Builders of small robots and carriers want a ready-made crawler chassis: two electrically driven rubber tracks on a frame, to which they bolt their own body. Our customer supplies such builders and sells about 100 a year. It is a middle-priced product: cost matters, but a breakdown in the field costs the builder more.

The chassis works outdoors in mud, grit and rain. A stone carried into a track must not break anything. With the power off the machine must stay where it is on a slope. The user must be able to reset track tension from outside, and change a track without taking a wheel off.

The host machine brings a 48 V DC battery, motor drivers and the stop circuit. Its drivers take feedback from each side through a 15-pin D-sub plug. It is held by four M10 screws, 332 mm apart across and 60 mm along. The builder can place its weight where we say.

The maker is a small welding and machining shop. The volume doesn't pay for dies, and there is no time to shim each wheel.

| Target | Value |
|---|---|
| Payload | 1,000 kg |
| Length, width, height | at most 1,050 × 800 × 400 mm |
| Own mass | at most 240 kg |
| Ground pressure, laden | at most 65 kPa |
| Ground clearance, middle 300 mm | at least 95 mm |
| Slope, laden: climb and hold | 20° |
| Speed on that slope | at least 1.3 km/h |
| Speed on the level, laden | at least 2.5 km/h |
| Turn on the spot, laden | on dry concrete, friction 0.7 |
| Tipping fore and aft | not below 20°, host's centre of gravity 550 mm above the floor |
| Drive power | 3 kW in all |

## Design

**What the tracks have to pull**

I allow 210 kg for the chassis, so the laden machine weighs 1,210 × 9.81 = 11.9 kN. I take a tenth of that as rolling resistance.

The track comes first, because everything else hangs on it. I choose a stock rubber belt, 180 mm wide with a 72 mm pitch, on a 12-tooth sprocket. Its cord then runs at 12 × 72 / 2π = 137.5 mm radius. The number of links sets the wheelbase:

- 26 links give 504 mm and 11.9 kN / (2 × 0.18 × 0.504) = 65.4 kPa, just over the limit.
- 28 links give 576 mm and 57 kPa.
- 30 links give 648 mm, but a longer track is harder to turn.

Turning on the spot is the hardest case. The scrubbing moment is 0.7 × 11.9 kN × 0.576 / 4 = 1.2 kN m. Over a 530 mm gauge and a 137.5 mm radius that is 310 N m a side, plus 82 N m of rolling resistance: 392 N m. With 30 links it would be 431. A gauge of 450 mm would need 447. The 20° climb needs 11.9 kN × (0.342 + 0.094) / 2 × 0.1375 = 356 N m.

So I take 28 links and a 530 mm gauge.

**Getting 400 N m out of 1.5 kW**

Half of the 3 kW goes to each side. A 48 V brushless servo motor of that size gives 4.8 N m up to 3,000 rpm. A bought planetary track drive of 34:1 alone would leave 4.8 × 34 × 0.9 = 147 N m, so another 3:1 is needed. The total is 102:1, which gives 441 N m continuously. The drivers limit the motor to 6 N m, or 551 N m at the sprocket. The hub reducer is rated at 600 N m. The extra stage puts out 18 N m at most, against its rating of 25.

Where does the motor go? Placed across the chassis, in line with the sprocket, it has 185 mm between the reducer's inner end and the centreline. The motor takes 160 mm. The remaining 25 mm won't hold a 3:1 stage. I therefore make that stage a bevel gearbox and lay each motor along its track. Two sheet-steel hoods cover them, 84 mm apart.

At 3,000 rpm the sprocket turns at 29.4 rpm, and 0.864 m a turn gives 1.5 km/h. At 6,000 rpm, with half the torque, it is 3 km/h. A spring-applied 6 N m brake in each motor holds 6 × 102 = 612 N m at the sprocket, where the slope asks for 279.

The reducer's spindle bolts to the frame and its case turns on two taper roller bearings. The sprocket is a flat ring on the case's flange and comes off outboard with eight M10 screws. I cut it from quenched and tempered 42CrMo4 plate and harden the teeth.

**A stone in the track**

The idler has to give way, but not under driving loads. In reverse, both runs round the idler can carry the peak pull: 2 × 551 / 0.1375 = 8.0 kN. The springs must be preloaded above that. One 15 mm wire spring at 209 N/mm, pressed by 28 mm, gives only 5.9 kN. A second spring inside it adds 2.3 kN, for 8.2 in all. That is only 2% above the pull, less than springs usually vary, so their drawings must set a least force that keeps the pair above 8.0 kN. After 20 mm of recoil they press with 13.7 kN and the stop closes.

For tension I weigh a screw against a grease cylinder. A screw's thread sits in mud, and a spanner has to swing inside the track frame. A grease valve needs only a straight way in, so a 40 mm window in the outer wall will do. With a 20 mm ram the recoil would raise 436 bar, more than the valve's 400. With 25 mm it is 280 bar. The ram stands against a bulkhead, and the cylinder pushes springs, yoke and idler forward.

The idler can move 8 mm forward and 42 mm back from its normal place. Fully back and fully recoiled, it still clears the first roller by 2.8 mm.

A stone that needs more than the 20 mm of recoil closes the stop, and with the grease shut in, the tensioner would then be rigid. So a relief valve in the ram's head opens at 340 bar, between the 280 of full recoil and the grease valve's 400. It lets the idler back by up to 42 mm more, 62 in all, while the ram presses with 16.7 kN. One pattern of ram serves both sides, so this valve points up in the left frame and down in the right.

**Wheels that live in grit**

If the rollers alone carry the machine, each of the six takes 2 kN. If one roller carries a whole side over a kerb, it takes 6 kN. They turn at about 160 rpm, slow enough for bronze bushes in oil. Lip seals would wear on a gritty shaft, so I use floating metal face seals. The shafts stand still. Pressed-on collars set the end play, so nobody shims anything.

The idler's rim runs between the track's guide horns, while the rollers straddle them. Rollers are sand-cast ductile iron. The idler, which meets the steel cores and the recoil load, is cast 42CrMo4 with a hardened rim. Sand patterns suit this volume.

**One frame, open below**

Each track frame is a 6 mm S235 channel, laser-cut and folded, 170 mm wide. I prefer it to closed tube because the rollers can be pushed up into open slots and bolted from outside.

A 60 × 80 × 5 mm S355 tube joins the two frames. With the payload on its middle, the moment is 4.9 kN × 265 mm = 1.3 kN m. On a modulus of about 26 cm³ that is 50 MPa.

The sprocket's pull acts outboard of the frame's inner wall and tries to bend it. A 20 mm S355 plate carries the reducer and runs forward across the end of the cross beam to a rib. A bulkhead braces it against the outer wall. At the weakest section between reducer and bulkhead, through a clamping hole, the 13.7 kN pull gives about 180 MPa. At the relief valve's 16.7 kN it is about 220, and the bulkhead, taken as a beam between plate and outer wall, sees about 165. This steel yields at 345. Its seat is machined after welding, so weld distortion doesn't tilt the sprocket.

The host's weight belongs over the cross beam. There the whole machine tips forward at atan(268 / 484) = 29°, taking the chassis's own weight at mid-length and axle height. Over the middle of the floor plate it would tip at about 16°. The 6 mm floor plate ahead of the beam therefore mainly holds the host down, through four 11 mm holes. Nose down on 20°, though, the host also leans on it, and its screws there keep it from sliding: 9.81 kN × (426 × 0.342 − 30 × 0.940) / 154 = 7.5 kN. The plate and its welds have still to be worked out for that.

**Leads, assembly and service**

Each motor has a 10 mm power lead and a 9 mm screened encoder lead. They leave through a slot in the hood's front wall, open below so that the hood lifts off over them. No lead crosses a moving joint.

The track frames are welded up first, then joined by beam and floor plate. The motor plates are machined and the whole is painted. Then come the rams with their relief valves, the tensioners with their idlers, the reducers and sprockets, the motors, the rollers and the hoods. Then each track is hooked over its sprocket and levered over the drawn-back idler, grease takes up the slack, and the windows are covered.

**Check against the brief**

- Payload 1,000 kg: to be tested. The drives and the cross beam carry it by the sums above. Near the weld under the beam's end I expect about 110 MPa in a laden turn, an estimate to be checked with strain gauges and set against the weld's fatigue strength.
- Size: met. 916 mm long, 924 with the idler fully forward; 723 wide over the roller bolts; 340 high.
- Mass: first estimated at 195 kg. The pieces as drawn add up to about 210, which is what the loads allow. To be weighed.
- Ground pressure: met, 57 kPa averaged over the wheelbase.
- Clearance: met, 110 mm under the beam. Close beside the tracks, the inner roller bolts come down to 82 mm.
- Slope: met, 356 N m of 441 to climb and 279 of 612 to hold.
- Speed: met, 1.5 km/h on the slope and 3 km/h on the level.
- Turn on the spot: met, 392 N m of 441. At a friction of 0.8 almost nothing would be left of the continuous rating.
- Tipping: met at 29°, but only with the host's weight over the beam. A fitting drawing in the box must show the builder the place; it has yet to be made.
- Power and supply: met for the motors, 2 × 1.5 kW at 48 V. The brakes need 24 V, and we must ask the customer whether the drivers supply it.
- Host's screws and feedback plugs: met, with four 11 mm holes 332 mm apart across and 60 mm along, and a 15-pin D-sub plug for each side.
- Stone in the track: to be tested. The springs give 20 mm, and the relief valve up to 42 mm more. The test must show that cold grease leaves fast enough to stay below 400 bar. Afterwards the track is slack and has to be greased taut again. A stone that needs more than 62 mm still meets a solid stop. That stays open: the guards must keep such stones out, and the customer has to say how large a stone to expect.
- Tension from outside: met, behind a cover with two screws.
- Track change with the wheels in place: to be tested.
- Mud and rain: to be tested. The hoods are open below and keep off knocks, not water. So the motors themselves must be sealed, and their specification needs a protection class, which it lacks.
- Shop limits: met, with no dies and no shims.
- Cost: not costed. Quotes are needed before release.

Guards are missed. The places where the track runs onto its wheels are unguarded, and not every host's body will cover them. Before release each track frame needs guards there, which come off for a track change. Their shape has to be worked out: it must leave the idler its 62 mm of travel back, yet close the gap ahead of the frame, and mud must not pack behind it. The model doesn't have these guards.

design.py (build123d, millimetres) builds the pieces and their assembly, and ends with product, the parts list, where each made piece names the folder of its shop programs. Its other words: bodies: what moves as one, the first standing still; joins: how the copies of a body hold; joints: a tree, each at 0 in the pose drawn; stops: copies that meet at the end of a range; couples: gears, screws, belts and cables; rolls: how it runs on the floor; springs: their two ends; cables: drawn only; order: each copy with the way it comes from, and how far; show: about six seconds of the product at work; along: threaded on before the wire is fixed; carries: the load of its use; yearly: how many are made in a year; spec: the ratings, loads, sizes and flows of such a product; drives: what moves each axis; tools: tool points with their payload. Part 1 of 3:

FILE: design.py
"""Mini rubber-track undercarriage with two electric servo drives.

Pieces of a track unit are built about its middle plane and its axle line. Those on an axle
have z along it, pointing outboard; those of the tensioner have z along the track, pointing aft.
"""
import math

from build123d import *


LEFT, RIGHT = -1, 1
SIDES = (LEFT, RIGHT)
UP = (Align.CENTER, Align.CENTER, Align.MIN)
DOWN = (Align.CENTER, Align.CENTER, Align.MAX)

# Rubber track 180 x 72 x 28; heights count from its cord line
TRACK_W, PITCH, LINKS, TEETH = 180, 72, 28, 12
GAUGE = 530
CORD_R = 137.5
TREAD_H, LUG_H = 10.5, 22
LAND_H = -12.5  # the inner face, on which the wheels run
LAND_W, EDGE_IN, EDGE_OUT, EDGE_BEVEL = 118, -4, 5, 6
PHASE = 30  # from the top of the sprocket forward to the first core bar
LUG_TOP = [(18, -9), (23, -10), (24, -19), (35, -19), (37, -8), (54, -8), (62, 1), (77, 3), (77, 17), (58, 17), (48, 8), (37, 8), (35, 12), (24, 12), (23, 5), (18, 4)]
LUG_FOOT = [(13, -14), (16, -18), (18, -29), (40, -29), (44, -17), (59, -17), (67, -7), (89, -9), (89, 29), (55, 26), (46, 17), (42, 17), (39, 21), (19, 21), (16, 13), (13, 9)]
LUG_FOOT_H, LUG_CORNER = 3, 2.5
LUG_SINK = 1.2  # a lug's corners keep to the tread's circle round a wheel
SIPES, SIPE_W = (23.5, 35.5, 47, 58, 70), 0.8
POCKET_W, POCKET_L, POCKET_H = 25, 39, 6.5
STAR = [(9, 14), (7, 15), (0, 5), (-7, 15), (-9, 14), (-3, 0)]
SEAMS, SEAM_W, SEAM_H = (4, 21), 1.5, 1.2  # the mould's joints leave a ridge through these pockets
EDGE_RIBS, EDGE_RIB = (-6, 0, 6), 1  # fine ribs across the inner bevels, at each core bar
WINDOW_W, WINDOW_H, CORE_FOOT, CORE_TOP = 24, 3.5, 23, 32  # the teeth enter between the forged core bars
HORN_H, HORN_FOOT, HORN_TIP, HORN_X = 24, (18, 26), (12, 14), 21.5
WHEELBASE = (LINKS - TEETH) * PITCH / 2
SPROCKET_Y, IDLER_Y = WHEELBASE / 2, -WHEELBASE / 2
AXLE_Z = CORD_R + TREAD_H + LUG_H
WHEEL_R = CORD_R + LAND_H

# Track frame; heights count from the axle line
FRAME_W, FRAME_T, FRAME_BEND = 170, 6, 8
FRAME_TOP, FRAME_BOTTOM = 52, -100
FRAME_FRONT, FRAME_BACK = -290, 110
TAIL_Y = 145  # top and outer wall run on past the inner wall's end
INSIDE = FRAME_W / 2 - FRAME_T
NOSE = [(FRAME_FRONT, 15), (-324, -15), (-324, -75), (-300, FRAME_BOTTOM)]
HEEL_Y, HEEL_TOP, TAIL_BOTTOM = 160, -60, -45  # both walls run on below, round the last roller
WALL_CORNER, NOTCH_CORNER = 10, 5
ROOT_GAP, WELD_LEG, TAB_WELD_LEG = 0.5, 4.5, 3  # the gap is left for a weld to fill
SLOT_W, SLOT_END, SLOT_CORNER = 70, -106, 10  # for the idler, drawn back and recoiled
ACCESS, ACCESS_AT = 40, (100, 0)  # a grease gun or a socket goes straight in to the valve
LID, LID_SCREW, LID_CORNER = (56, 76), 29, 8
RAIL, UPPER_RAIL_H, RAIL_L, RAIL_Y, RAIL_PLAY = 12, 25, 190, -190, 0.5
RAIL_X = INSIDE - FRAME_BEND - RAIL  # the upper rails stand under the frame's top, beside its bends
BULKHEAD_Y, BULKHEAD_BOTTOM, BEND_RELIEF, THICK_T = 120, -20, 10, 20
RIB_Y, RIB_T, RIB_BOTTOM, RIB_GAP = -36.5, 8, -86, 94  # on the cross beam's end, midway between the first two rollers
SKID_W, SKID_T, SKID_L, SKID_BEND, SKID_Y = 20, 10, 170, 30, 0
SKID_H = WHEEL_R - 3 - FRAME_TOP

# Centre frame
SPAN = GAUGE - FRAME_W
BEAM_W, BEAM_H, BEAM_T, BEAM_CORNER = 60, 80, 5, 8
BEAM_Y, BEAM_TOP = -24, 20
VENT_D = 5  # under the beam
FLOOR_FRONT, FLOOR_TOP = -318, -46
FLOOR_L = BEAM_Y - BEAM_W / 2 - FLOOR_FRONT
HOST_HOLE, HOST_X, HOST_Y = 11, 166, (-178, -238)

# Motor plate and its rim
PLATE_OUT = THICK_T - INSIDE
RIM_W, RIM_T, RIM_TOP, RIM_BEND, RIM_FOOT = 30, 8, 60, 12, -28
PLATE_FRONT = RIB_Y + RIB_T / 2  # the plate runs on across the cross beam's end, to the rib
PLATE_R, PLATE_NECK, PLATE_STEP, PLATE_CORNER = 92, (-32, 38), 22, 8
CLAMP_HOLE, CLAMP_AT = 9, (-140, -290)  # the plate is held by these on the mill
PILOT_D, FACING_D, FACING, MOUNT_PCD, MOUNT_SCREWS = 100, 188, 2, 156, 6  # the track drive's seat
RIM_X, RIM_FRONT = -INSIDE - RIM_W / 2, FRAME_BACK + ROOT_GAP + RIM_T / 2 - SPROCKET_Y

# Hoods over the motors
HOOD_W, HOOD_L, HOOD_H, SHEET_T, SHEET_BEND = 112, 288, 118, 2, 2
HOOD_Y, HOOD_GAP = 198, 84
HOOD_SEAM, HOOD_RELIEF = 0.5, 1
HOOD_X = (HOOD_GAP + HOOD_W) / 2
TAB_L, TAB_W, TAB_T, TAB_END, TAB_CORNER, TAB_Y = 40, 25, 6, 14, 5, (172, 262)
OUTLET, OUTLET_APART = 25, 6  # the leads leave by the motor's upper inner corner
HOOD_SLOT = 36  # open below, so that the hood lifts off the leads
PAD_D, PAD_TIP, PAD_H, PAD_ROUND, PAD_X, PAD_Y = 20, 16.4, 8, 2.4, 20, (80, SPROCKET_Y)

# Wheels
ROLLER_D, ROLLER_Y = 100, (-94, 21, 136)  # the first clears the idler when that is drawn back and recoiled
ROLLER_Z = ROLLER_D / 2 - WHEEL_R
ROLLER_FACE, ROLLER_TREAD, WAIST_D, WAIST_W = 60, (38, 56), 48, 62
IDLER_FACE, IDLER_RIM_W, IDLER_W, IDLER_WEB, IDLER_RING, IDLER_EDGE = 34, 22, 56, 12, 14, 3
SHOULDER_R = WHEEL_R - HORN_H - 1
HUB_D, CAST_FILLET = 72, 4
BUSH_ID, BUSH_OD, BUSH_L, BUSH_FLANGE, BUSH_T = 25, 32, 25, 39, 3.5
JOURNAL_D, SEAT_D, END_PLAY = BUSH_ID - 0.05, 22, 0.2
PRESS, BUSH_PRESS = 0.04, 0.06  # the collar's bore is reamed; the bush is sold oversize inside and out, and closes to 25 H7 on a stepped mandrel
SEAL_ID, SEAL_OD, CUP_D, CUP_DEPTH, CUP_CORNER = 42, 58, 62, 10, 0.8  # floating face seal, for square bores
SEAL_GAP, SEAL_FILM, SEAL_SQUEEZE = 1, 0.04, 0.06  # between the two cups, between the lapped faces, and of a load ring as a share of its cup's depth
COLLAR_D, COLLAR_BOSS, COLLAR_NECK, COLLAR_WALL, SIDE_PLAY = 70, 38, 42, 4, 0.2
SQUARE, SQUARE_SLOT, SQUARE_CORNER, SLOT_FLARE, END_SHORT = 18, 18.4, 3, 3, 0.5  # a shaft's square ends sit in open slots
END_THREAD, END_RELIEF, END_SINK, TAP_ROOM = 28, 4, 13, 4
OIL_D, OIL_DEPTH, OIL_CROSS_D, OIL_CROSS = 7, 62, 4, 58.5
OIL_ROOM_D, OIL_ROOM_CORNER, OIL_ROOM_END = 44, 0.8, IDLER_FACE - CUP_DEPTH + BUSH_T - BUSH_L  # in the idler's hub, between its bushes
OIL_WAY_D, OIL_WAY_PCD, OIL_WAYS = 6, 48, 2  # through that room, from one seal's cup to the other
PLUG_THREAD, PLUG_PITCH, PLUG_AT, PLUG_L, PLUG_PORT = 8, 1, 34, 8, 46  # DIN 906
LEAD_IN = 1

# Tensioner
ADVANCE, RETREAT, RECOIL = 8, 42, 20  # the idler retreats to let the track on
ARM_T, ARM_H, ARM_NOSE, ARM_CORNER, ARM_X = 25, 40, 30, 10, 53
ARM_POCKET, ARM_BORE_D, ARM_BORE = 6, 20, 12.5
YOKE_Y, YOKE_FILLET = -160, 6
# The two springs press with 8.2 kN, more than the 8 kN of the drive's peak in reverse, and with 13.7 kN at the stop: 280 bar in the grease
SPRING_WIRE, SPRING_OD, SPRING_COILS, SPRING_FREE, SPRING_L = 15, 84, 7.5, 208, 180
INNER_WIRE, INNER_OD, INNER_COILS, INNER_FREE = 9, 52, 12, 197
SPIGOT_D, SPIGOT_L, SPIGOT_PLAY, GUIDE_D, GUIDE_L, STEM_D = 36, 10, 0.5, 53, 8, 32
FRONT_CUP, HEAD_ROOM, SPRING_PLATE_T = 40, 25, 8
BOLT_D, BOLT_L, BOLT_THREAD, BOLT_TAP = 16, 40, 18, 22  # shoulder screw ISO 7379
BARREL_FLANGE_D, BARREL_FLANGE_T, BORE_D, BORE_L = 68, 6, 25, 98
ROD_SEAL_D, ROD_SEAL_H, ROD_SEAL_GROOVE, WIPER_D, WIPER_GROOVE, WIPER_LIP, MOUTH_D, LAND = 33, 6, 7, 33, 4, 0.5, 29, 3
RAM_D, RAM_L, RAM_BEVEL, RAM_HEAD_D, RAM_HEAD, RAM_FLAT, GREASE_WAY = BORE_D - 0.08, 96, 4, 40, 24, 17, 10  # f8 over its chrome
VALVE_THREAD, VALVE_PITCH, VALVE_TAP_DRILL, VALVE_TAP, VALVE_AT = 10, 1, 9, 11, -14
VALVE_L, VALVE_AF, VALVE_BODY, VALVE_RING_D, VALVE_RING_T, NIPPLE_D, NIPPLE_L = 10, 14, 14, 14, 1, 6.5, 7.5  # head DIN 71412
RELIEF_BODY = 20  # the relief valve has the grease valve's thread and hexagon
PIVOT_D, PIVOT_L, PIVOT_HOLE, PIVOT_FLOAT = 14, 23, 14.5, 0.4
PIN_D, PIN_L, PIN_X, PIN_DEPTH, PIN_HOLE = 5, 20, -14, 10, 5.5  # ISO 8752; it keeps the valve facing the window
CLIP_GROOVE, CLIP_SLOT, CLIP_T, CLIP_W, CLIP_LUG, CLIP_GAP, CLIP_HOLE = 13.4, 1.1, 1, 2.1, 3.5, 3.3, 1.7  # DIN 471
SPRING_Y, STEM_L, MOUTH = YOKE_Y + THICK_T, SPRING_L - FRONT_CUP - RECOIL, SPRING_PLATE_T + BARREL_FLANGE_T
INNER_L, WIPER_AT = SPRING_L - 2 * GUIDE_L, MOUTH - LAND - WIPER_GROOVE
ROD_SEAL_AT = WIPER_AT - LAND
ROLLER_END, IDLER_END = FRAME_W / 2 - END_SHORT, ARM_X + ARM_POCKET - END_SHORT

# Sprocket: a tooth leaves 2 of backlash to the core bar on either side
TIP_R, TOOTH_T, TOOTH_TIP, TOOTH_ROOT, TOOTH_FILLET = 140, 20, 36, 38, 3
SPROCKET_BORE, SPROCKET_PCD, SPROCKET_SCREWS = 140, 160, 8

# Track drive: a planetary reducer whose case turns on a fixed spindle, measured outboard from the track's middle
SEAT = PLATE_OUT - FACING
CASE_D, CASE_END, COVER_T, FLANGE_D, FLANGE_T, PILOT_PLAY = SPROCKET_BORE - 0.25, 86, 6, 180, 16, 0.04
SPINDLE_END, SLEEVE_BORE, SUN_SHAFT, SUN_SLEEVE = -80, 32, 15, (-74, -42)
BEARING_ID, BEARING_OD, BEARING_T, BEARING_B, BEARING_C = 50, 90, 21.75, 20, 17  # 30210
CUP_BACKS, CUP_ABUTMENT, CONE_ABUTMENT = (-16, -9), 80, 62
CONE_BACKS = (CUP_BACKS[0] - BEARING_T, CUP_BACKS[1] + BEARING_T)
HUB_SEAL, HUB_SEAL_AT = (104, 118, 124, 14), -34  # bore, outside, and the diameter and depth of its cups
LABYRINTH_D, LABYRINTH_L = 132, 9
RING_D, GEAR_GAP, CARRIER_T = 120, 0.2, 4
FAST_SUN, FAST, FAST_PIN = 20, (64, 76), 16
SLOW_SUN, SLOW, SLOW_PIN = 30, (27, 53), 20
HUB_RATIO = (1 + RING_D / FAST_SUN) * (1 + RING_D / SLOW_SUN) - 1

# Bevel gearbox on the spindle's end, measured from its mounting face
BEVEL_RATIO = 3
HEAD, HEAD_EDGE, ADAPTER_AT, ADAPTER_T, NECK_D, FOOT_D = 100, 6, 68, 12, 50, 24
GEARBOX_D, GEARBOX_BACK, GEARBOX_FLANGE_D, GEARBOX_FLANGE_T = 74, 38, 98, 8
GEARBOX_SPIGOT_D, GEARBOX_SPIGOT, GEARBOX_PCD, GEARBOX_TAP = 60, 4, 86, 15
INPUT_AT = GAUGE / 2 + SPINDLE_END - HOOD_X
OUTPUT_D, OUTPUT_L, OUTPUT_KEY = 19, 35, (28, 6, 6)  # DIN 6885 A
CROWN_R, CROWN_BACK, PINION_FACE, COUPLING_D, GEAR_JOURNAL = 32, 16, 12, 32, 20
THRUST_D, THRUST = 42, (10, 22)  # the pinion's bearing
KEY_SEAT, KEY_ROOF = 3.5, 2.8

# Servo motor, frame 100, measured back from its flange
MOTOR_L, MOTOR_BODY, MOTOR_FLANGE, MOTOR_NOTCH, MOTOR_PCD = 160, 108, 10, 17, 115
MOTOR_PILOT, MOTOR_PILOT_L, MOTOR_SHAFT, MOTOR_SHAFT_L, MOTOR_KEY = 95, 3, 19, 30, (20, 6, 6)
STATOR_OD, STATOR_ID, STATOR, MAGNET_D, MOTOR_WALL = 84, 50, (-90, -20), 48, 16
MOTOR_BEARING = (20, 47, 14)  # 6204
BRAKE_D, BRAKE_L, BRAKE_DISC_D, BRAKE_DISC_T, BRAKE_DISC_AT = 80, 28, 60, 5, -114
ENCODER_D, ENCODER_L, CODE_DISC_D, CODE_DISC_T, CODE_DISC_AT, TAIL_D = 48, 16, 36, 1.5, -144, 12
MOTOR_Y = SPROCKET_Y - ADAPTER_AT
MOTOR_TORQUE, MOTOR_PEAK, MOTOR_TOP_RPM, EFFICIENCY = 4.8, 6, 6000, 0.9  # the peak is what the drivers allow

# Leads and plugs
POWER_LEAD, ENCODER_LEAD = 10, 9
BOOT_D, BOOT_TIP, BOOT_L, BOOT_HOLE, CAP_WALL = 15, 13, 10, 12, 3
DSUB_W, DSUB_L, DSUB_T, DSUB_NECK, DSUB_BOOT, DSUB_SCREWS = 34, 30, 16, 18, 6, 25  # D-sub shell size 1
PLUG_D, PLUG_BODY, PLUG_CORNER, SLEEVE_D, SLEEVE_L = 12, 24, 3.5, 11.5, 16

# Screws: clearance holes and tap drills
CLEAR = {6: 6.6, 8: 9, 10: 11, 12: 13.5}
TAP_DRILL = {6: 5, 8: 6.8, 12: 10.2}
WASHER_T = 1.6
HEX_AF, HEX_HEAD, HEX_FLANGE_D, HEX_FLANGE_T, HEX_L = 16, 11.5, 26.6, 1.8, 25  # DIN 6921 M12


def outline(points, radius=0, plane=Plane.XY):
    """A polygon on a plane; a third number at a corner is the radius there."""
    with BuildSketch(plane) as sketch:
        Polygon(*[p[:2] for p in points], align=None)
        for p in points:
            if corner := (p[2] if len(p) > 2 else radius):
                fillet(sketch.vertices().sort_by_distance((p[0], p[1], 0))[0], corner)
    return sketch.sketch


def section(points):
    """Half the section of a round piece, from (radius, z) points."""
    return outline(points, plane=Plane.XZ)


def both_ends(half):
    """A section that is the same on either side of z = 0."""
    return half + [(p[0], -p[1], *p[2:]) for p in reversed(half)]


def ring(inner, outer, z0, z1):
    return section([(inner / 2, z0), (outer / 2, z0), (outer / 2, z1), (inner / 2, z1)])


def drilled(d, depth, z=0, way=-1):
    """The section of a blind hole with the point of a 140 degree drill."""
    point = d / 2 * math.tan(math.radians(20))
    return section([(0, z), (d / 2, z), (d / 2, z + way * depth), (0, z + way * (depth + point))])


def end_hole(z, way, thread=END_THREAD, relief=END_RELIEF):
    """The section of an M12 hole in the end of a round piece, relieved for the run-out of a screw's thread."""
    tap, sink, hole = TAP_DRILL[12] / 2, (END_SINK - 12) / 2, thread + TAP_ROOM
    mouth = [(END_SINK / 2, relief), (12 / 2, relief)] if relief else [(12 / 2, sink)]
    steps = [(0, 0), (END_SINK / 2, 0), *mouth, (12 / 2, thread), (tap, thread), (tap, hole), (0, hole + tap * math.tan(math.radians(20)))]
    return section([(r, z + way * depth) for r, depth in steps])


def circle_of(d, count, start=0):
    return [(d / 2 * math.cos(a := math.radians(start + 360 * k / count)), d / 2 * math.sin(a)) for k in range(count)]


# ---------------------------------------------------------------- track

def on_loop(run, sink=0):
    """The place on the cord line so far forward of the sprocket's top: z points out of the loop."""
    halves, run = divmod(run, LINKS * PITCH / 2)
    straight = min(run, WHEELBASE)
    wrap = (run - straight) / PITCH * 360 / TEETH
    return Rot(180 * halves, 0, 0) * Pos(0, SPROCKET_Y - straight, 0) * Rot(wrap, 0, 0) * Pos(0, 0, CORD_R - (sink if wrap else 0))


def make_lug():
    top = TREAD_H + LUG_H
    with BuildPart() as lug:
        loft([outline(LUG_FOOT, LUG_CORNER, Plane.XY.offset(LUG_FOOT_H)), outline(LUG_TOP, LUG_CORNER * 0.8, Plane.XY.offset(top))], ruled=True)
        with Locations([(x, 0, top) for x in SIPES]):
            Box(SIPE_W, PITCH, 2 * SIPE_W, mode=Mode.SUBTRACT)
        (x1, near), (_, far) = LUG_TOP[7:9]
        (x0, foot_near), (_, foot_far) = LUG_FOOT[7:9]
        for share in (0.3, 0.5, 0.7):  # three lines fan down the outer flank
            a, b = Vector(x1, near + share * (far - near), top), Vector(x0, foot_near + share * (foot_far - foot_near), LUG_FOOT_H)
            with Locations(Plane(origin=(a + b) / 2, x_dir=b - a, z_dir=(b - a).cross(Vector(0, 1, 0)))):
                Box(0.8 * (b - a).length, SIPE_W, 2 * SIPE_W, mode=Mode.SUBTRACT)
    return lug.part


def make_track():
    half = [(WINDOW_W / 2, WINDOW_H), (WINDOW_W / 2, LAND_H), (LAND_W / 2, LAND_H), (TRACK_W / 2, EDGE_IN), (TRACK_W / 2, EDGE_OUT), (TRACK_W / 2 - EDGE_BEVEL, TREAD_H)]
    carcass = outline(half + [(-x, h) for x, h in reversed(half)], plane=Plane.XZ)
    cores = [PHASE + k * PITCH for k in range(LINKS)]
    with BuildPart() as core:  # rigid, so that round a wheel it is the windows that close up
        bar = [(CORE_FOOT / 2, LAND_H), (CORE_TOP / 2, WINDOW_H), (CORE_TOP / 2, WINDOW_H + 1)]
        extrude(outline(bar + [(-y, h) for y, h in reversed(bar)], plane=Plane.YZ), amount=HORN_X, both=True)
        for side in SIDES:
            for size, height in ((HORN_FOOT, LAND_H + 1), (HORN_TIP, LAND_H - HORN_H)):
                with BuildSketch(Plane.XY.offset(height)):
                    with Locations((side * HORN_X, 0)):
                        RectangleRounded(*size, 3)
            loft(ruled=True)
    with BuildPart() as rib:
        inner, outer = (LAND_W + 2 * EDGE_BEVEL) / 2, TRACK_W / 2 - EDGE_RIB
        extrude(outline([(inner, LAND_H + EDGE_RIB / 2), (outer, EDGE_IN - EDGE_RIB), (outer, 0), (inner, 0)], plane=Plane.XZ), amount=EDGE_RIB / 2, both=True)
    with BuildPart() as pocket:
        with Locations((0, 0, POCKET_H)):
            Box(POCKET_W, POCKET_L, TREAD_H, align=UP)
        extrude(outline(STAR + [(-x, -y) for x, y in STAR], plane=Plane.XY.offset(POCKET_H - 1)), amount=1, dir=(0, 0, 1))
    lug = make_lug()
    with BuildPart() as track:
        for start in (0, LINKS * PITCH / 2):
            first, second = on_loop(start), on_loop(start + WHEELBASE)
            extrude(first * carcass, amount=WHEELBASE, dir=second.position - first.position)
            revolve(second * carcass, Axis((0, second.position.Y, 0), (1, 0, 0)), 180)
        lugs = [on_loop(run - side * PITCH / 4, LUG_SINK) * Rot(0, 0, 90 - side * 90) * lug for run in cores for side in SIDES]
        ribs = [on_loop(run + step) * Rot(0, 0, 90 - side * 90) * rib.part for run in cores for step in EDGE_RIBS for side in SIDES]
        add([on_loop(run) * core.part for run in cores] + lugs + ribs)
        with Locations([on_loop(run + PITCH / 2) for run in cores]):
            add(pocket.part, mode=Mode.SUBTRACT)
        joints = [on_loop(cores[k] + PITCH / 2) for k in SEAMS]
        skins = [track.part & place * Pos(0, 0, WINDOW_H) * Box(TRACK_W, SEAM_W, LUG_H + POCKET_H - 2 * SEAM_H, align=UP, mode=Mode.PRIVATE) for place in joints]
        add([Pos(place.z_axis.direction * SEAM_H) * skin for place, skin in zip(joints, skins)])
    return track.part


# ---------------------------------------------------------------- frame

def roller_slot(y):
    """Open below; the square end of a roller's shaft bears on its roof."""
    half = [(SQUARE_SLOT / 2, ROLLER_Z + SQUARE / 2, SQUARE_CORNER), (SQUARE_SLOT / 2, FRAME_BOTTOM + 2 * SLOT_FLARE), (SQUARE_SLOT / 2 + SLOT_FLARE, FRAME_BOTTOM)]
    return [(y - p[0], *p[1:]) for p in reversed(half)] + [(y + p[0], *p[1:]) for p in half]


def wall_outline(outer):
    """The outer or the inner wall of the track frame below its bend, as (y, z)."""
    bend = FRAME_TOP - FRAME_T - FRAME_BEND
    if outer:
        tail = [(TAIL_Y, TAIL_BOTTOM, WALL_CORNER), (TAIL_Y, bend)]
    else:  # the rim's foot stands on this ledge, whose weld to the motor plate ends where the bulkhead holds that plate
        tail = [(BULKHEAD_Y + THICK_T / 2, RIM_FOOT, WALL_CORNER), (FRAME_BACK, RIM_FOOT), (FRAME_BACK, bend)]
    slots = [p for y in ROLLER_Y for p in roller_slot(y)]
    return [(FRAME_FRONT, bend), *[(*p, WALL_CORNER) for p in NOSE], *slots, (HEEL_Y, FRAME_BOTTOM, WALL_CORNER), (HEEL_Y, HEEL_TOP, WALL_CORNER), *tail]


def lid_screws():
    return [(ACCESS_AT[0], ACCESS_AT[1] + way * LID_SCREW) for way in (-1, 1)]


def make_track_frame(side):
    outer, notch = FRAME_BEND + FRAME_T, side * (PLATE_OUT + ROOT_GAP)
    with BuildPart() as frame:
        with BuildSketch(Plane.XZ.offset(-TAIL_Y)):
            with Locations((0, FRAME_TOP - 2 * outer)):
                RectangleRounded(FRAME_W, 4 * outer, outer)
                RectangleRounded(2 * INSIDE, 4 * outer - 2 * FRAME_T, FRAME_BEND, mode=Mode.SUBTRACT)
            with Locations((0, FRAME_TOP - outer)):
                Rectangle(FRAME_W, 3 * outer, align=(Align.CENTER, Align.MAX), mode=Mode.SUBTRACT)
        extrude(amount=TAIL_Y - FRAME_FRONT)
        with BuildSketch(Plane.XY.offset(FRAME_TOP)):
            with Locations((0, FRAME_FRONT)):
                RectangleRounded(SLOT_W, 2 * (SLOT_END - FRAME_FRONT), SLOT_CORNER)
            with Locations((notch - side * FRAME_W / 2, FRAME_BACK + FRAME_W / 2)):  # for the motor plate
                RectangleRounded(FRAME_W, FRAME_W, NOTCH_CORNER)
        extrude(amount=-outer, mode=Mode.SUBTRACT)
        for way in SIDES:
            extrude(outline(wall_outline(way == side), plane=Plane.YZ.offset(way * INSIDE)), amount=FRAME_T, dir=(way, 0, 0))
        with BuildSketch(Plane.YZ):
            with Locations(ACCESS_AT):
                RectangleRounded(ACCESS, ACCESS, NOTCH_CORNER)
            with Locations(lid_screws()):
                Circle(6 / 2)  # M6
        extrude(amount=side * FRAME_W / 2, mode=Mode.SUBTRACT)
    return frame.part


def make_left_track_frame():
    return make_track_frame(LEFT)


def make_right_track_frame():
    return make_track_frame(RIGHT)


def make_cross_beam():
    with BuildPart() as beam:
        with BuildSketch(Plane.YZ):
            RectangleRounded(BEAM_W, BEAM_H, BEAM_CORNER)
            RectangleRounded(BEAM_W - 2 * BEAM_T, BEAM_H - 2 * BEAM_T, BEAM_CORNER - BEAM_T, mode=Mode.SUBTRACT)
        extrude(amount=SPAN / 2, both=True)
        Cylinder(VENT_D / 2, BEAM_H, align=DOWN, mode=Mode.SUBTRACT)
    return beam.part


def make_floor_plate():
    with BuildPart() as plate:
        with BuildSketch():
            Rectangle(SPAN, FLOOR_L, align=(Align.CENTER, Align.MIN))
            with Locations([(side * HOST_X, y - FLOOR_FRONT) for side in SIDES for y in HOST_Y]):
                Circle(HOST_HOLE / 2, mode=Mode.SUBTRACT)
        extrude(amount=FRAME_T)
    return plate.part


def make_guide_rail():
    """Set from the upper rail by a gauge block, and welded to the wall along its underside only."""
    with BuildPart() as rail:
        Box(RAIL, RAIL_L, RAIL, align=DOWN)
    return rail.part


def make_upper_rail():
    """Bears the idler's load straight into the frame's top; welded along its inner face, well above the slideway."""
    with BuildPart() as rail:
        Box(RAIL, RAIL_L, UPPER_RAIL_H, align=DOWN)
    return rail.part


def wall_edge(bottom):
    """The edge of a plate that stands across the track frame, up a wall and past the bend."""
    top, edge = FRAME_TOP - FRAME_T, INSIDE - ROOT_GAP
    return [(edge, bottom), (edge, top - BEND_RELIEF), (edge - BEND_RELIEF, top)]


def make_bulkhead():
    """Takes the ram's thrust, and braces the motor plate against the outer wall."""
    with BuildPart() as plate:
        extrude(outline([*wall_edge(BULKHEAD_BOTTOM), (PLATE_OUT, FRAME_TOP - FRAME_T), (PLATE_OUT, BULKHEAD_BOTTOM)]), amount=THICK_T)
        Hole(PIVOT_HOLE / 2)
        with Locations((PIN_X, 0)):
            Hole(PIN_HOLE / 2)
    return plate.part


def make_frame_rib():
    """Ties both walls and the motor plate to the cross beam; the springs pass through its gap."""
    half = wall_edge(RIB_BOTTOM)
    with BuildPart() as rib:
        with BuildSketch():
            Polygon(*half, *[(-x, y) for x, y in reversed(half)], align=None)
            with Locations((0, FRAME_TOP / 2)):
                SlotCenterToCenter(FRAME_TOP, RIB_GAP, rotation=90, mode=Mode.SUBTRACT)
        extrude(amount=RIB_T)
    return rib.part


def make_skid():
    """Carries the upper run between the guide horns."""
    with BuildPart() as skid:
        with BuildLine(Plane.YZ):
            top = SKID_H - SKID_T / 2
            FilletPolyline((-SKID_L / 2, 0), (-SKID_L / 2, top), (SKID_L / 2, top), (SKID_L / 2, 0), radius=SKID_BEND)
        with BuildSketch():
            with Locations((0, -SKID_L / 2)):
                Rectangle(SKID_W, SKID_T)
        sweep()
    return skid.part


def motor_plate_outline(side):
    """Seen from outboard, about the sprocket's axis."""
    front, back, (low, high) = PLATE_FRONT - SPROCKET_Y, FRAME_BACK - SPROCKET_Y, PLATE_NECK
    points = [(front, low), (back + 2 * PLATE_STEP, low, PLATE_CORNER), (-PLATE_R, -RIM_TOP, PLATE_CORNER), (0, -RIM_TOP), (0, RIM_TOP),
              (back + PLATE_STEP, RIM_TOP, PLATE_CORNER), (back, high), (front, high)]
    with BuildSketch() as plate:
        add(outline([(side * p[0], *p[1:]) for p in points]))
        Circle(PLATE_R)
        fillet([v for v in plate.vertices() if abs(abs(v.Y) - RIM_TOP) < ROOT_GAP and abs(v.X) < PLATE_R - PLATE_CORNER], PLATE_CORNER)
    return plate.sketch


def make_motor_plate(side):
    with BuildPart() as plate:
        extrude(motor_plate_outline(side), amount=THICK_T, dir=(0, 0, 1))
        with Locations((0, 0, THICK_T)):
            CounterBoreHole(PILOT_D / 2, FACING_D / 2, FACING)
        with Locations(circle_of(MOUNT_PCD, MOUNT_SCREWS, 90)):
            Hole(CLEAR[12] / 2)
        with Locations([(side * x, 0) for x in CLAMP_AT]):
            Hole(CLAMP_HOLE / 2)
        mouths = plate.edges().filter_by(GeomType.CIRCLE).filter_by(lambda e: e.is_closed and e.radius > PILOT_D / 4)
        chamfer(mouths.sort_by(Axis.Z)[-1], LEAD_IN / 2)
    return plate.part


def make_left_motor_plate():
    return make_motor_plate(LEFT)


def make_right_motor_plate():
    return make_motor_plate(RIGHT)


def make_rim():
    """Stiffens the motor plate and carries the hood; the origin is on the sprocket's axis."""
    radius, bend = RIM_TOP - RIM_T / 2, RIM_BEND + RIM_T / 2
    with BuildPart() as rim:
        with BuildLine(Plane.YZ):
            FilletPolyline((RIM_FRONT, RIM_FOOT), (RIM_FRONT, radius), (0, radius), radius=bend)
            CenterArc((0, 0), radius, 90, -90)
            Line((radius, 0), (radius, RIM_FOOT))
        with BuildSketch(Plane.XY.offset(RIM_FOOT)):
            with Locations((0, RIM_FRONT)):
                Rectangle(RIM_W, RIM_T)
        sweep()
        with Locations([(0, y - SPROCKET_Y, RIM_TOP) for y in TAB_Y]):
            Hole(8 / 2, 2 * RIM_T)  # M8
    return rim.part


def make_window_cover():
    with BuildPart() as lid:
        with BuildSketch():
            RectangleRounded(*LID, LID_CORNER)
            with Locations([(0, way * LID_SCREW) for way in (-1, 1)]):
                Circle(CLEAR[6] / 2, mode=Mode.SUBTRACT)
        extrude(amount=SHEET_T)
    return lid.part


def make_right_hood():
    """A top with a front, a back and an inner wall; the origin is the middle of the top."""
    outer = SHEET_BEND + SHEET_T
    drop = outer + HOOD_RELIEF
    with BuildPart() as hood:
        for plane, half, start, end in ((Plane.YZ, HOOD_L / 2, outer - HOOD_W / 2, HOOD_W / 2), (Plane.XZ, HOOD_W / 2, outer - HOOD_L / 2, HOOD_L / 2 - outer)):
            angle = [(0, 0), (-half, 0, outer), (-half, -HOOD_H), (SHEET_T - half, -HOOD_H), (SHEET_T - half, -SHEET_T, SHEET_BEND), (0, -SHEET_T)]
            extrude(outline(angle, plane=plane.offset(start)), amount=end - start, dir=plane.z_dir)
        mirror(about=Plane.XZ)
        with Locations(((SHEET_T - HOOD_W) / 2, 0, -drop)):  # the inner wall laps the corners, whose welds are left out
            Box(SHEET_T, HOOD_L, HOOD_H - drop, align=DOWN)
        with Locations([((SHEET_T + HOOD_SEAM) / 2, way * (HOOD_L - SHEET_T) / 2, -drop) for way in (-1, 1)]):
            Box(HOOD_W - SHEET_T - HOOD_SEAM, SHEET_T, HOOD_H - drop, align=DOWN)
        with BuildSketch(Plane.XZ):
            with Locations((-OUTLET, OUTLET - RIM_TOP - HOOD_H / 2)):
                SlotCenterToCenter(HOOD_H, HOOD_SLOT, rotation=90)
        extrude(amount=HOOD_L / 2, mode=Mode.SUBTRACT)
    return hood.part


def make_left_hood():
    with BuildPart() as hood:
        add(make_right_hood())
        mirror(about=Plane.YZ, mode=Mode.REPLACE)
    return hood.part


def make_hood_tab():
    with BuildPart() as tab:
        extrude(outline([(TAB_END - TAB_L, -TAB_W / 2), (TAB_END, -TAB_W / 2, TAB_CORNER), (TAB_END, TAB_W / 2, TAB_CORNER), (TAB_END - TAB_L, TAB_W / 2)]), amount=TAB_T)
        Hole(CLEAR[8] / 2)
    return tab.part


def make_hood_pad():
    """Rests the hood on the gear motor, so that a hand's weight doesn't bend it."""
    with BuildPart() as pad:
        revolve(section([(0, 0), (PAD_D / 2, 0), (PAD_TIP / 2, -PAD_H, PAD_ROUND), (0, -PAD_H)]), Axis.Z)
    return pad.part



def make_centre_weld():
    """Along the floor plate and up over the beam's ends; the origin is on the floor plate, at the beam's front."""
    top, end = BEAM_TOP - FLOOR_TOP, SPAN / 2
    with BuildPart() as weld:
        extrude(outline([(0, 0), (-WELD_LEG, 0), (0, WELD_LEG)], plane=Plane.YZ), amount=end, both=True)
        for side in SIDES:
            root, toe = (side * end, 0), (side * (end - WELD_LEG), 0)
            extrude(outline([root, toe, (side * end, WELD_LEG)], plane=Plane.XZ), amount=FLOOR_L, dir=(0, -1, 0))
            with BuildLine(Plane.YZ.offset(side * end)) as seam:
                FilletPolyline((0, 0), (0, top), (BEAM_W, top), (BEAM_W, top + BEAM_CORNER - BEAM_H), radius=BEAM_CORNER)
            sweep(outline([root, toe, (side * end, -WELD_LEG)]), path=seam.line)
    return weld.part


def make_rim_weld(side):
    """Up the inner wall's end and over its bend; the origin is the track unit's."""
    wall, toe, back = -side * FRAME_W / 2, -side * (FRAME_W / 2 + WELD_LEG), FRAME_BACK + ROOT_GAP
    with BuildPart() as weld:
        with BuildLine(Plane.XZ.offset(-back)) as seam:
            FilletPolyline((wall, RIM_FOOT), (wall, FRAME_TOP), (side * PLATE_OUT, FRAME_TOP), radius=FRAME_BEND + FRAME_T)
        sweep(outline([(wall, back), (toe, back), (wall, back - WELD_LEG)], plane=Plane.XY.offset(RIM_FOOT)), path=seam.line)
    return weld.part


def make_left_rim_weld():
    return make_rim_weld(LEFT)


def make_right_rim_weld():
    return make_rim_weld(RIGHT)


def make_tab_weld():
    """Round the end of a tab that lies on the hood; the origin is the tab's."""
    end, edge = TAB_END - TAB_L, HOOD_X + HOOD_W / 2 - GAUGE / 2 - RIM_X
    with BuildPart() as weld:
        for leg, height in ((TAB_WELD_LEG, 0), (0, TAB_WELD_LEG)):
            with BuildSketch(Plane.XY.offset(height)):
                with Locations((edge, 0)):
                    Rectangle(edge - end + leg, TAB_W + 2 * leg, align=(Align.MAX, Align.CENTER))
        loft(ruled=True)
        add(make_hood_tab(), mode=Mode.SUBTRACT)
    return weld.part


# ---------------------------------------------------------------- idler and rollers

def wheel_end(face):
    """From the bore, over the floor on which the bush's flange lies, and out of the seal's cup to the wheel's face."""
    bore, floor, c = BUSH_OD / 2, face - CUP_DEPTH, LEAD_IN / 2
    return [(bore, floor - c), (bore + c, floor), (CUP_D / 2, floor, CUP_CORNER), (CUP_D / 2, face - c), (CUP_D / 2 + c, face), (HUB_D / 2, face)]


def shoulder(face):
    """Where a collar stops on the shaft of a wheel with that face."""
    return face - CUP_DEPTH + BUSH_T + END_PLAY


def collar_back(face):
    """The collar's outer face, which lies to the frame's wall or the yoke's arm."""
    return face + INSIDE - SIDE_PLAY - ROLLER_FACE


def roller_half():
    (inner, outer), r = ROLLER_TREAD, ROLLER_D / 2
    return [*wheel_end(ROLLER_FACE), (HUB_D / 2 + 2, outer), (r - 2, outer), (r, outer - 2), (r, inner), (WAIST_D / 2, WAIST_W / 2, CAST_FILLET)]


def make_roller():
    with BuildPart() as roller:
        revolve(section(both_ends(roller_half())), Axis.Z)
    return roller.part


def idler_half():
    rim, inner = IDLER_RIM_W / 2, SHOULDER_R - IDLER_RING
    return [*wheel_end(IDLER_FACE), (HUB_D / 2 + 2, IDLER_WEB / 2, CAST_FILLET), (inner - 2, IDLER_WEB / 2, CAST_FILLET), (inner, IDLER_W / 2, 2),
            (SHOULDER_R - 1, IDLER_W / 2, 2), (SHOULDER_R, rim, 3), (WHEEL_R - IDLER_EDGE, rim), (WHEEL_R, rim - IDLER_EDGE)]


def make_idler():
    """The hub's oil room and both seals share one bath, which is filled to the axis."""
    with BuildPart() as idler:
        revolve(section(both_ends(idler_half())), Axis.Z)
        revolve(section(both_ends([(0, OIL_ROOM_END), (OIL_ROOM_D / 2, OIL_ROOM_END, OIL_ROOM_CORNER)])), Axis.Z, mode=Mode.SUBTRACT)
        with Locations(circle_of(OIL_WAY_PCD, OIL_WAYS)):
            Hole(OIL_WAY_D / 2)
    return idler.part


def wheel_shaft_half(face, end):
    seat = (SEAT_D + PRESS) / 2
    return [(0, end), (seat - LEAD_IN / 2, end), (seat, end - LEAD_IN), (seat, shoulder(face)), (JOURNAL_D / 2 - 0.3, shoulder(face)), (JOURNAL_D / 2, shoulder(face) - LEAD_IN)]


def square_root(face):
    """Where a shaft's square end begins, just under the collar's outer face."""
    return collar_back(face) - END_SHORT


def make_wheel_shaft(face, end):
    with BuildPart() as shaft:
        revolve(section(both_ends(wheel_shaft_half(face, end))), Axis.Z)
        for way in (-1, 1):
            with BuildSketch(Plane.XY.offset(way * square_root(face))):
                Rectangle(2 * SQUARE, 2 * SQUARE)
                Rectangle(SQUARE, SQUARE, mode=Mode.SUBTRACT)
            extrude(amount=way * end, mode=Mode.SUBTRACT)
            revolve(end_hole(way * end, -way), Axis.Z, mode=Mode.SUBTRACT)
        revolve(drilled(OIL_D, OIL_DEPTH, end), Axis.Z, mode=Mode.SUBTRACT)
        revolve(ring(0, PLUG_THREAD, end - PLUG_PORT, end), Axis.Z, mode=Mode.SUBTRACT)  # M8 x 1
        with Locations(Plane.XZ * Pos(0, end - OIL_CROSS)):
            Cylinder(OIL_CROSS_D / 2, JOURNAL_D, align=UP, mode=Mode.SUBTRACT)
    return shaft.part


def make_roller_shaft():
    return make_wheel_shaft(ROLLER_FACE, ROLLER_END)


def make_idler_shaft():
    return make_wheel_shaft(IDLER_FACE, IDLER_END)


def collar_profile():
    """As turned; z = 0 is the end of the boss, which takes the wheel's thrust."""
    bore, rim, end, c = SEAT_D / 2, ROLLER_FACE + SEAL_GAP - shoulder(ROLLER_FACE), collar_back(0) - shoulder(0), LEAD_IN / 2
    step = rim + CUP_DEPTH + COLLAR_WALL
    return [(bore, c), (bore + c, 0), (COLLAR_BOSS / 2 - c, 0), (COLLAR_BOSS / 2, c), (COLLAR_BOSS / 2, rim), (COLLAR_D / 2 - c, rim), (COLLAR_D / 2, rim + c), (COLLAR_D / 2, step - c),
            (COLLAR_D / 2 - c, step), (COLLAR_NECK / 2, step), (COLLAR_NECK / 2, end - 2 * LEAD_IN), (COLLAR_NECK / 2 - 2 * LEAD_IN, end), (bore, end)]


def make_collar():
    rim, c = collar_profile()[4][1], LEAD_IN / 2
    with BuildPart() as collar:
        revolve(section(collar_profile()), Axis.Z)
        cup = [(COLLAR_BOSS / 2, rim), (CUP_D / 2 + c, rim), (CUP_D / 2, rim + c), (CUP_D / 2, rim + CUP_DEPTH), (COLLAR_BOSS / 2, rim + CUP_DEPTH)]
        revolve(section(cup), Axis.Z, mode=Mode.SUBTRACT)
    return collar.part


def make_bush():
    """Its bore is drawn as it is after pressing."""
    with BuildPart() as bush:
        revolve(ring(BUSH_ID, BUSH_OD + BUSH_PRESS, BUSH_T - BUSH_L, BUSH_T), Axis.Z)
        revolve(ring(BUSH_ID, BUSH_FLANGE, 0, BUSH_T), Axis.Z)
        rims = bush.edges().filter_by(GeomType.CIRCLE).group_by(Axis.Z)
        chamfer(rims[0] + rims[-1], 0.6)
    return bush.part


def make_face_ring(bore=SEAL_ID, outside=SEAL_OD, cup=CUP_D, depth=CUP_DEPTH):
    """Half of a floating seal; z = 0 lies between the lapped faces, on which the two halves run."""
    face, flange, sleeve = SEAL_FILM / 2, depth / 3, (2 * bore + outside) / 6
    with BuildPart() as seal:
        revolve(section([(bore / 2, SEAL_GAP / 2), (outside / 2 - 2, face), (outside / 2, face), (outside / 2, flange), (sleeve, flange), (sleeve, depth - SEAL_GAP),
                         (bore / 2, depth - SEAL_GAP)]), Axis.Z)
    return seal.part


def make_load_ring(bore=SEAL_ID, outside=SEAL_OD, cup=CUP_D, depth=CUP_DEPTH):
    """Leans from the face ring into the corner of its cup; drawn free."""
    squeeze = SEAL_SQUEEZE * depth
    flange, sleeve, wall, floor, seat = depth / 3, (2 * bore + outside) / 6, (cup + squeeze) / 2, depth + SEAL_GAP / 2 + squeeze, depth / 4
    with BuildPart() as seal:
        revolve(section([(sleeve, flange), (sleeve + seat, flange), (wall, floor - seat), (wall, floor), (wall - seat, floor), (sleeve, flange + seat)]), Axis.Z)
    return seal.part


def make_oil_plug():
    """Its 1:16 taper thread is drawn straight"""
    with BuildPart() as plug:
        Cylinder(PLUG_THREAD / 2, PLUG_L, align=DOWN)
        chamfer(plug.edges().filter_by(GeomType.CIRCLE), 0.6)
        with BuildSketch():
            RegularPolygon(PLUG_THREAD / 4, 6, major_radius=False)
        extrude(amount=-PLUG_L / 2, mode=Mode.SUBTRACT)
    return plug.part


# ---------------------------------------------------------------- tensioner

def arm_outline():
    back = YOKE_Y + THICK_T - IDLER_Y
    return [(-ARM_H / 2, -ARM_NOSE, ARM_CORNER), (ARM_H / 2, -ARM_NOSE, ARM_CORNER), (ARM_H / 2, back), (-ARM_H / 2, back)]


def make_yoke_arm():
    """The track's pull seats the square end of the idler's shaft in the end of the pocket."""
    with BuildPart() as arm:
        extrude(outline(arm_outline()), amount=ARM_T)
        with BuildSketch():
            with Locations((0, SQUARE / 2)):
                RectangleRounded(SQUARE_SLOT, 2 * ARM_NOSE, SQUARE_CORNER, align=(Align.CENTER, Align.MAX))
        extrude(amount=ARM_POCKET, mode=Mode.SUBTRACT)
        with Locations((0, 0, ARM_T)):
            CounterBoreHole(CLEAR[12] / 2, ARM_BORE_D / 2, ARM_BORE)
    return arm.part


def make_yoke_plate():
    with BuildPart() as plate:
        with BuildSketch() as sketch:
            Rectangle(2 * ARM_X, ARM_H)
            Circle(SPRING_OD / 2)
            fillet(sketch.vertices().filter_by_position(Axis.X, -SPRING_OD / 2, SPRING_OD / 2), YOKE_FILLET)
            Circle((SPIGOT_D + SPIGOT_PLAY) / 2, mode=Mode.SUBTRACT)
        extrude(amount=THICK_T)
    return plate.part


def spring_guide(length):
    """From a plate's face: the step that centres the outer spring and bears the inner one, and the stem that ends the recoil."""
    c = LEAD_IN
    return [(GUIDE_D / 2, 0), (GUIDE_D / 2, GUIDE_L - c), (GUIDE_D / 2 - c, GUIDE_L), (STEM_D / 2, GUIDE_L), (STEM_D / 2, length - c), (STEM_D / 2 - c, length)]


def front_seat_profile():
    """z = 0 is the back of the yoke plate."""
    floor, bore, c = FRONT_CUP + RECOIL - BOLT_L, BOLT_D / 2 + 0.1, LEAD_IN
    return [(HEAD_ROOM / 2, -SPIGOT_L), (SPIGOT_D / 2 - c, -SPIGOT_L), (SPIGOT_D / 2, c - SPIGOT_L), (SPIGOT_D / 2, 0), *spring_guide(FRONT_CUP),
            (bore, FRONT_CUP), (bore, floor), (HEAD_ROOM / 2, floor)]


def make_front_seat():
    with BuildPart() as seat:
        revolve(section(front_seat_profile()), Axis.Z)
    return seat.part


def cylinder_profile():
    """The outside, then the bore; z = 0 is the front of the spring plate."""
    barrel, flange, floor, c = [(r, -z) for r, z in spring_guide(STEM_L)[:0:-1]], BARREL_FLANGE_D / 2, MOUTH - BORE_L, LEAD_IN
    return [(0, -STEM_L), *barrel, (GUIDE_D / 2, SPRING_PLATE_T), (flange, SPRING_PLATE_T),
            (flange, MOUTH - c), (flange - c, MOUTH), (MOUTH_D / 2, MOUTH), (MOUTH_D / 2, WIPER_AT), (BORE_D / 2, WIPER_AT),
            (BORE_D / 2, floor + 2 * c), (BORE_D / 2 - c, floor + c), (BORE_D / 2 - c, floor), (0, floor)]


def make_grease_cylinder():
    """The springs' rear seat; grease pumped in behind its floor pushes it forward, off the ram."""
    with BuildPart() as cylinder:
        revolve(section(cylinder_profile()), Axis.Z)
        revolve(end_hole(-STEM_L, 1, BOLT_TAP, 0), Axis.Z, mode=Mode.SUBTRACT)
        revolve(ring(0, WIPER_D, WIPER_AT, WIPER_AT + WIPER_GROOVE), Axis.Z, mode=Mode.SUBTRACT)
        revolve(ring(0, ROD_SEAL_D, ROD_SEAL_AT - ROD_SEAL_GROOVE, ROD_SEAL_AT), Axis.Z, mode=Mode.SUBTRACT)
    return cylinder.part


def make_spring_plate():
    """The outer spring holds it against the cylinder's flange."""
    with BuildPart() as plate:
        revolve(ring(GUIDE_D + SPIGOT_PLAY, SPRING_OD, 0, SPRING_PLATE_T), Axis.Z)
    return plate.part


def make_outer_spring():
    with BuildPart() as spring:
        revolve(ring(SPRING_OD - 2 * SPRING_WIRE, SPRING_OD, 0, SPRING_L), Axis.Z)
    return spring.part


def make_inner_spring():
    with BuildPart() as spring:
        revolve(ring(INNER_OD - 2 * INNER_WIRE, INNER_OD, 0, INNER_L), Axis.Z)
    return spring.part


def ram_profile():
    """z = 0 is the face that bears on the bulkhead."""
    pivot, head, rod, c = PIVOT_D / 2, RAM_HEAD_D / 2, RAM_D / 2, LEAD_IN / 2
    tip, groove = -RAM_HEAD - RAM_L, THICK_T + PIVOT_FLOAT
    return [(0, PIVOT_L), (pivot - c, PIVOT_L), (pivot, PIVOT_L - c), (pivot, groove + CLIP_SLOT), (CLIP_GROOVE / 2, groove + CLIP_SLOT), (CLIP_GROOVE / 2, groove), (pivot, groove),
            (pivot, 0), (head - c, 0), (head, -c), (head, -RAM_HEAD), (rod, -RAM_HEAD), (rod, tip + RAM_BEVEL), (rod - RAM_BEVEL * math.tan(math.radians(20)), tip),
            (END_SINK / 2, tip), (0, tip + END_SINK / 2)]


def valve_seat():
    """The flat on the ram's head; z points at the window."""
    return Plane(origin=(RAM_FLAT, 0, VALVE_AT), x_dir=(0, 1, 0), z_dir=(1, 0, 0))


def relief_seat():
    """A second flat on the ram's head; z points up in the left frame and down in the right."""
    return Plane(origin=(0, RAM_FLAT, VALVE_AT), x_dir=(-1, 0, 0), z_dir=(0, 1, 0))


def make_ram():
    with BuildPart() as ram:
        revolve(section(ram_profile()), Axis.Z)
        revolve(drilled(GREASE_WAY, RAM_HEAD + RAM_L + VALVE_AT + GREASE_WAY / 2, -RAM_HEAD - RAM_L, 1), Axis.Z, mode=Mode.SUBTRACT)
        for seat in (valve_seat(), relief_seat()):
            with Locations(seat):
                Box(RAM_HEAD_D, 2 * RAM_HEAD, RAM_FLAT, align=UP, mode=Mode.SUBTRACT)
                Cylinder(VALVE_TAP_DRILL / 2, RAM_FLAT, align=DOWN, mode=Mode.SUBTRACT)
                Cylinder(VALVE_THREAD / 2, VALVE_TAP, align=DOWN, mode=Mode.SUBTRACT)  # M10 x 1
        revolve(Pos(PIN_X, 0) * drilled(PIN_D, PIN_DEPTH), Axis((PIN_X, 0, 0), (0, 0, 1)), mode=Mode.SUBTRACT)
    return ram.part


def make_rod_seal():
    """A U-cup, with its lips drawn free; they open to +z."""
    r, room = BORE_D / 2, (ROD_SEAL_D - BORE_D) / 2
    half = [(0.3, 1), (0.1, 1), (-0.1, 0.82), (0.05, 0.4), (0.05, 0)]
    with BuildPart() as seal:
        revolve(section([(r + a * room, b * ROD_SEAL_H) for a, b in [(0.5, 0.55), *half, *[(1 - a, b) for a, b in reversed(half)]]]), Axis.Z)
    return seal.part


def make_wiper():
    """Its lip is drawn free."""
    r, lip = BORE_D / 2, WIPER_GROOVE + LAND - LEAD_IN / 2
    with BuildPart() as wiper:
        revolve(section([(r + WIPER_LIP, 0), (WIPER_D / 2, 0), (WIPER_D / 2, WIPER_GROOVE), (MOUTH_D / 2, WIPER_GROOVE), (r + WIPER_LIP, lip), (r - WIPER_LIP, lip),
                         (r + WIPER_LIP, WIPER_GROOVE)]), Axis.Z)
    return wiper.part


def make_grease_valve():
    """A check valve with a nipple; slackened by one turn, it lets the grease out along a groove in its thread."""
    head, top = NIPPLE_D / 2, VALVE_BODY + NIPPLE_L
    with BuildPart() as valve:
        add(make_hex_bolt(VALVE_THREAD, VALVE_L, VALVE_AF, VALVE_BODY))
        revolve(section([(0, VALVE_BODY), (head, VALVE_BODY), (0.75 * head, VALVE_BODY + 1.5), (0.75 * head, VALVE_BODY + 3), (head, VALVE_BODY + 4), (head, VALVE_BODY + 5),
                         (head / 2, top), (0, top - 1)]), Axis.Z)
        revolve(ring(0, NIPPLE_D / 2, -VALVE_L, VALVE_BODY), Axis.Z, mode=Mode.SUBTRACT)
    return valve.part


def make_relief_valve():
    """Lets grease out when a large stone has closed the recoil's stop."""
    with BuildPart() as valve:
        add(make_hex_bolt(VALVE_THREAD, VALVE_L, VALVE_AF, RELIEF_BODY))
        revolve(ring(0, NIPPLE_D / 2, -VALVE_L, RELIEF_BODY), Axis.Z, mode=Mode.SUBTRACT)
    return valve.part


def make_spring_pin():
    with BuildPart() as pin:
        Cylinder(PIN_D / 2, PIN_L, align=UP)
        chamfer(pin.edges().filter_by(GeomType.CIRCLE), LEAD_IN / 2)
        Hole(PIN_D / 2 - 1)
        Box(0.6, PIN_D, PIN_L, align=(Align.CENTER, Align.MAX, Align.MIN), mode=Mode.SUBTRACT)
    return pin.part

def make_circlip():
    inner, across = CLIP_GROOVE / 2, (CLIP_GAP + CLIP_LUG) / 2
    with BuildPart() as clip:
        with BuildSketch():
            with Locations((0, 0.2 * CLIP_W)):
                Circle(inner + 0.8 * CLIP_W)
            Rectangle(2 * across + CLIP_LUG, inner + CLIP_LUG, align=(Align.CENTER, Align.MAX))
            Circle(inner + CLIP_LUG, mode=Mode.INTERSECT)
            Circle(inner, mode=Mode.SUBTRACT)
            Rectangle(CLIP_GAP, PIVOT_D, align=(Align.CENTER, Align.MAX), mode=Mode.SUBTRACT)
            with Locations([(way * across, -inner - CLIP_T) for way in (-1, 1)]):
                Circle(CLIP_HOLE / 2, mode=Mode.SUBTRACT)  # for the pliers
        extrude(amount=CLIP_T)
    return clip.part


# ---------------------------------------------------------------- sprocket

def sprocket_outline():
    """The first tooth stands on +y."""
    root, tip = math.sqrt(WHEEL_R ** 2 - TOOTH_ROOT ** 2 / 4), math.sqrt(TIP_R ** 2 - TOOTH_TIP ** 2 / 4)
    with BuildSketch() as teeth:
        with BuildLine():
            for k in range(TEETH):
                foot, corner, top, far_corner, far_foot = (Vector(p).rotate(Axis.Z, 360 * k / TEETH) for p in
                                                           ((TOOTH_ROOT / 2, root), (TOOTH_TIP / 2, tip), (0, TIP_R), (-TOOTH_TIP / 2, tip), (-TOOTH_ROOT / 2, root)))
                Line(foot, corner)
                ThreePointArc(corner, top, far_corner)
                Line(far_corner, far_foot)
                RadiusArc(far_foot, foot.rotate(Axis.Z, 360 / TEETH), -WHEEL_R)
        make_face()
        fillet(teeth.vertices(), TOOTH_FILLET)
    return teeth.sketch


def make_sprocket():
    with BuildPart() as sprocket:
        extrude(sprocket_outline(), amount=TOOTH_T / 2, both=True)
        Hole(SPROCKET_BORE / 2)
        chamfer(sprocket.edges().filter_by(GeomType.CIRCLE).filter_by(lambda e: e.is_closed).sort_by(Axis.Z)[0], LEAD_IN)
        with Locations(circle_of(SPROCKET_PCD, SPROCKET_SCREWS)):
            Hole(CLEAR[10] / 2)
    return sprocket.part


# ---------------------------------------------------------------- track drive and bevel gearbox, with their gears as pitch surfaces

def orbit(sun):
    """The pins of the three planets round that sun."""
    return circle_of((RING_D + sun) / 2, 3)


def make_reducer_spindle():
    """Bolts to the motor plate, and carries the bearings, the standing half of the seal and the gearbox."""
    pilot, cup, lip, flange = (PILOT_D - PILOT_PLAY) / 2, HUB_SEAL[2] / 2, HUB_SEAL_AT - SEAL_GAP / 2, SEAT + FLANGE_T
    recess, floor, step, nose = SPINDLE_END + GEARBOX_SPIGOT, lip - HUB_SEAL[3], SUN_SLEEVE[1] + GEAR_GAP, SLOW[0] - GEAR_GAP
    with BuildPart() as spindle:
        revolve(section([(SLEEVE_BORE / 2, recess), (GEARBOX_SPIGOT_D / 2, recess), (GEARBOX_SPIGOT_D / 2, SPINDLE_END), (pilot - LEAD_IN, SPINDLE_END), (pilot, SPINDLE_END + LEAD_IN),
                         (pilot, SEAT), (FLANGE_D / 2, SEAT), (FLANGE_D / 2, flange), (LABYRINTH_D / 2, flange), (LABYRINTH_D / 2, lip), (cup, lip), (cup, floor),
                         (CONE_ABUTMENT / 2, floor), (CONE_ABUTMENT / 2, CONE_BACKS[0]), (BEARING_ID / 2, CONE_BACKS[0]), (BEARING_ID / 2, nose),
                         (GEAR_JOURNAL / 2, nose), (GEAR_JOURNAL / 2, step), (SLEEVE_BORE / 2, step)]), Axis.Z)
        with Locations(circle_of(MOUNT_PCD, MOUNT_SCREWS)):
            Hole(12 / 2)  # M12
        with Locations([(x, y, SPINDLE_END) for x, y in circle_of(GEARBOX_PCD, 4, 45)]):
            Cylinder(6 / 2, GEARBOX_TAP, align=UP, mode=Mode.SUBTRACT)  # M6
    return spindle.part


def make_reducer_case():
    """The ring gear, with the sprocket's flange; its skirt overlaps the spindle's lip, as a labyrinth before the seal."""
    case, seat, cup, skirt, lip = CASE_D / 2, BEARING_OD / 2, HUB_SEAL[2] / 2, LABYRINTH_D / 2 + SEAL_GAP, HUB_SEAL_AT + SEAL_GAP / 2
    nose, floor, face, room, cover = HUB_SEAL[0] / 2 - 2, lip + HUB_SEAL[3], -TOOTH_T / 2, CUP_BACKS[1] + BEARING_C + 2, CASE_END - COVER_T
    with BuildPart() as shell:
        revolve(section([(seat, lip), (nose, lip), (nose, floor), (cup, floor), (cup, lip), (skirt, lip), (skirt, lip - LABYRINTH_L), (case, lip - LABYRINTH_L),
                         (case, face - FLANGE_T), (FLANGE_D / 2, face - FLANGE_T), (FLANGE_D / 2, face), (case, face), (case, CASE_END - 2 * LEAD_IN), (case - 2 * LEAD_IN, CASE_END),
                         (RING_D / 2 + 2, CASE_END), (RING_D / 2 + 2, cover), (RING_D / 2, cover), (RING_D / 2, room), (seat, room), (seat, CUP_BACKS[1]),
                         (CUP_ABUTMENT / 2, CUP_BACKS[1]), (CUP_ABUTMENT / 2, CUP_BACKS[0]), (seat, CUP_BACKS[0])]), Axis.Z)
        with Locations(circle_of(SPROCKET_PCD, SPROCKET_SCREWS)):
            Hole(10 / 2)  # M10
    return shell.part


def make_reducer_cover():
    """With the plugs through which the oil is filled and drained."""
    with BuildPart() as cover:
        revolve(ring(0, RING_D + 4, CASE_END - COVER_T, CASE_END), Axis.Z)
        with Locations([(x, y, CASE_END) for x, y in circle_of(0.75 * RING_D, 2)]):
            Cylinder(9, 3, align=UP)
        with BuildSketch(Plane.XY.offset(CASE_END + 3)):
            with Locations(circle_of(0.75 * RING_D, 2)):
                RegularPolygon(3, 6, major_radius=False)
        extrude(amount=-COVER_T, mode=Mode.SUBTRACT)
    return cover.part


def make_cage(sun, gears, pin, bore, back):
    """Two cheeks and three pins."""
    outside, start, end = (RING_D + sun) / 2 + pin + CARRIER_T, gears[0] - GEAR_GAP, gears[1] + GEAR_GAP
    with BuildPart() as cage:
        revolve(ring(bore, outside, back, start), Axis.Z)
        revolve(ring(sun + 2 * CARRIER_T, outside, end, gears[1] + CARRIER_T - GEAR_GAP), Axis.Z)
        with Locations([(x, y, start) for x, y in orbit(sun)]):
            Cylinder(pin / 2, end - start, align=UP)
    return cage.part
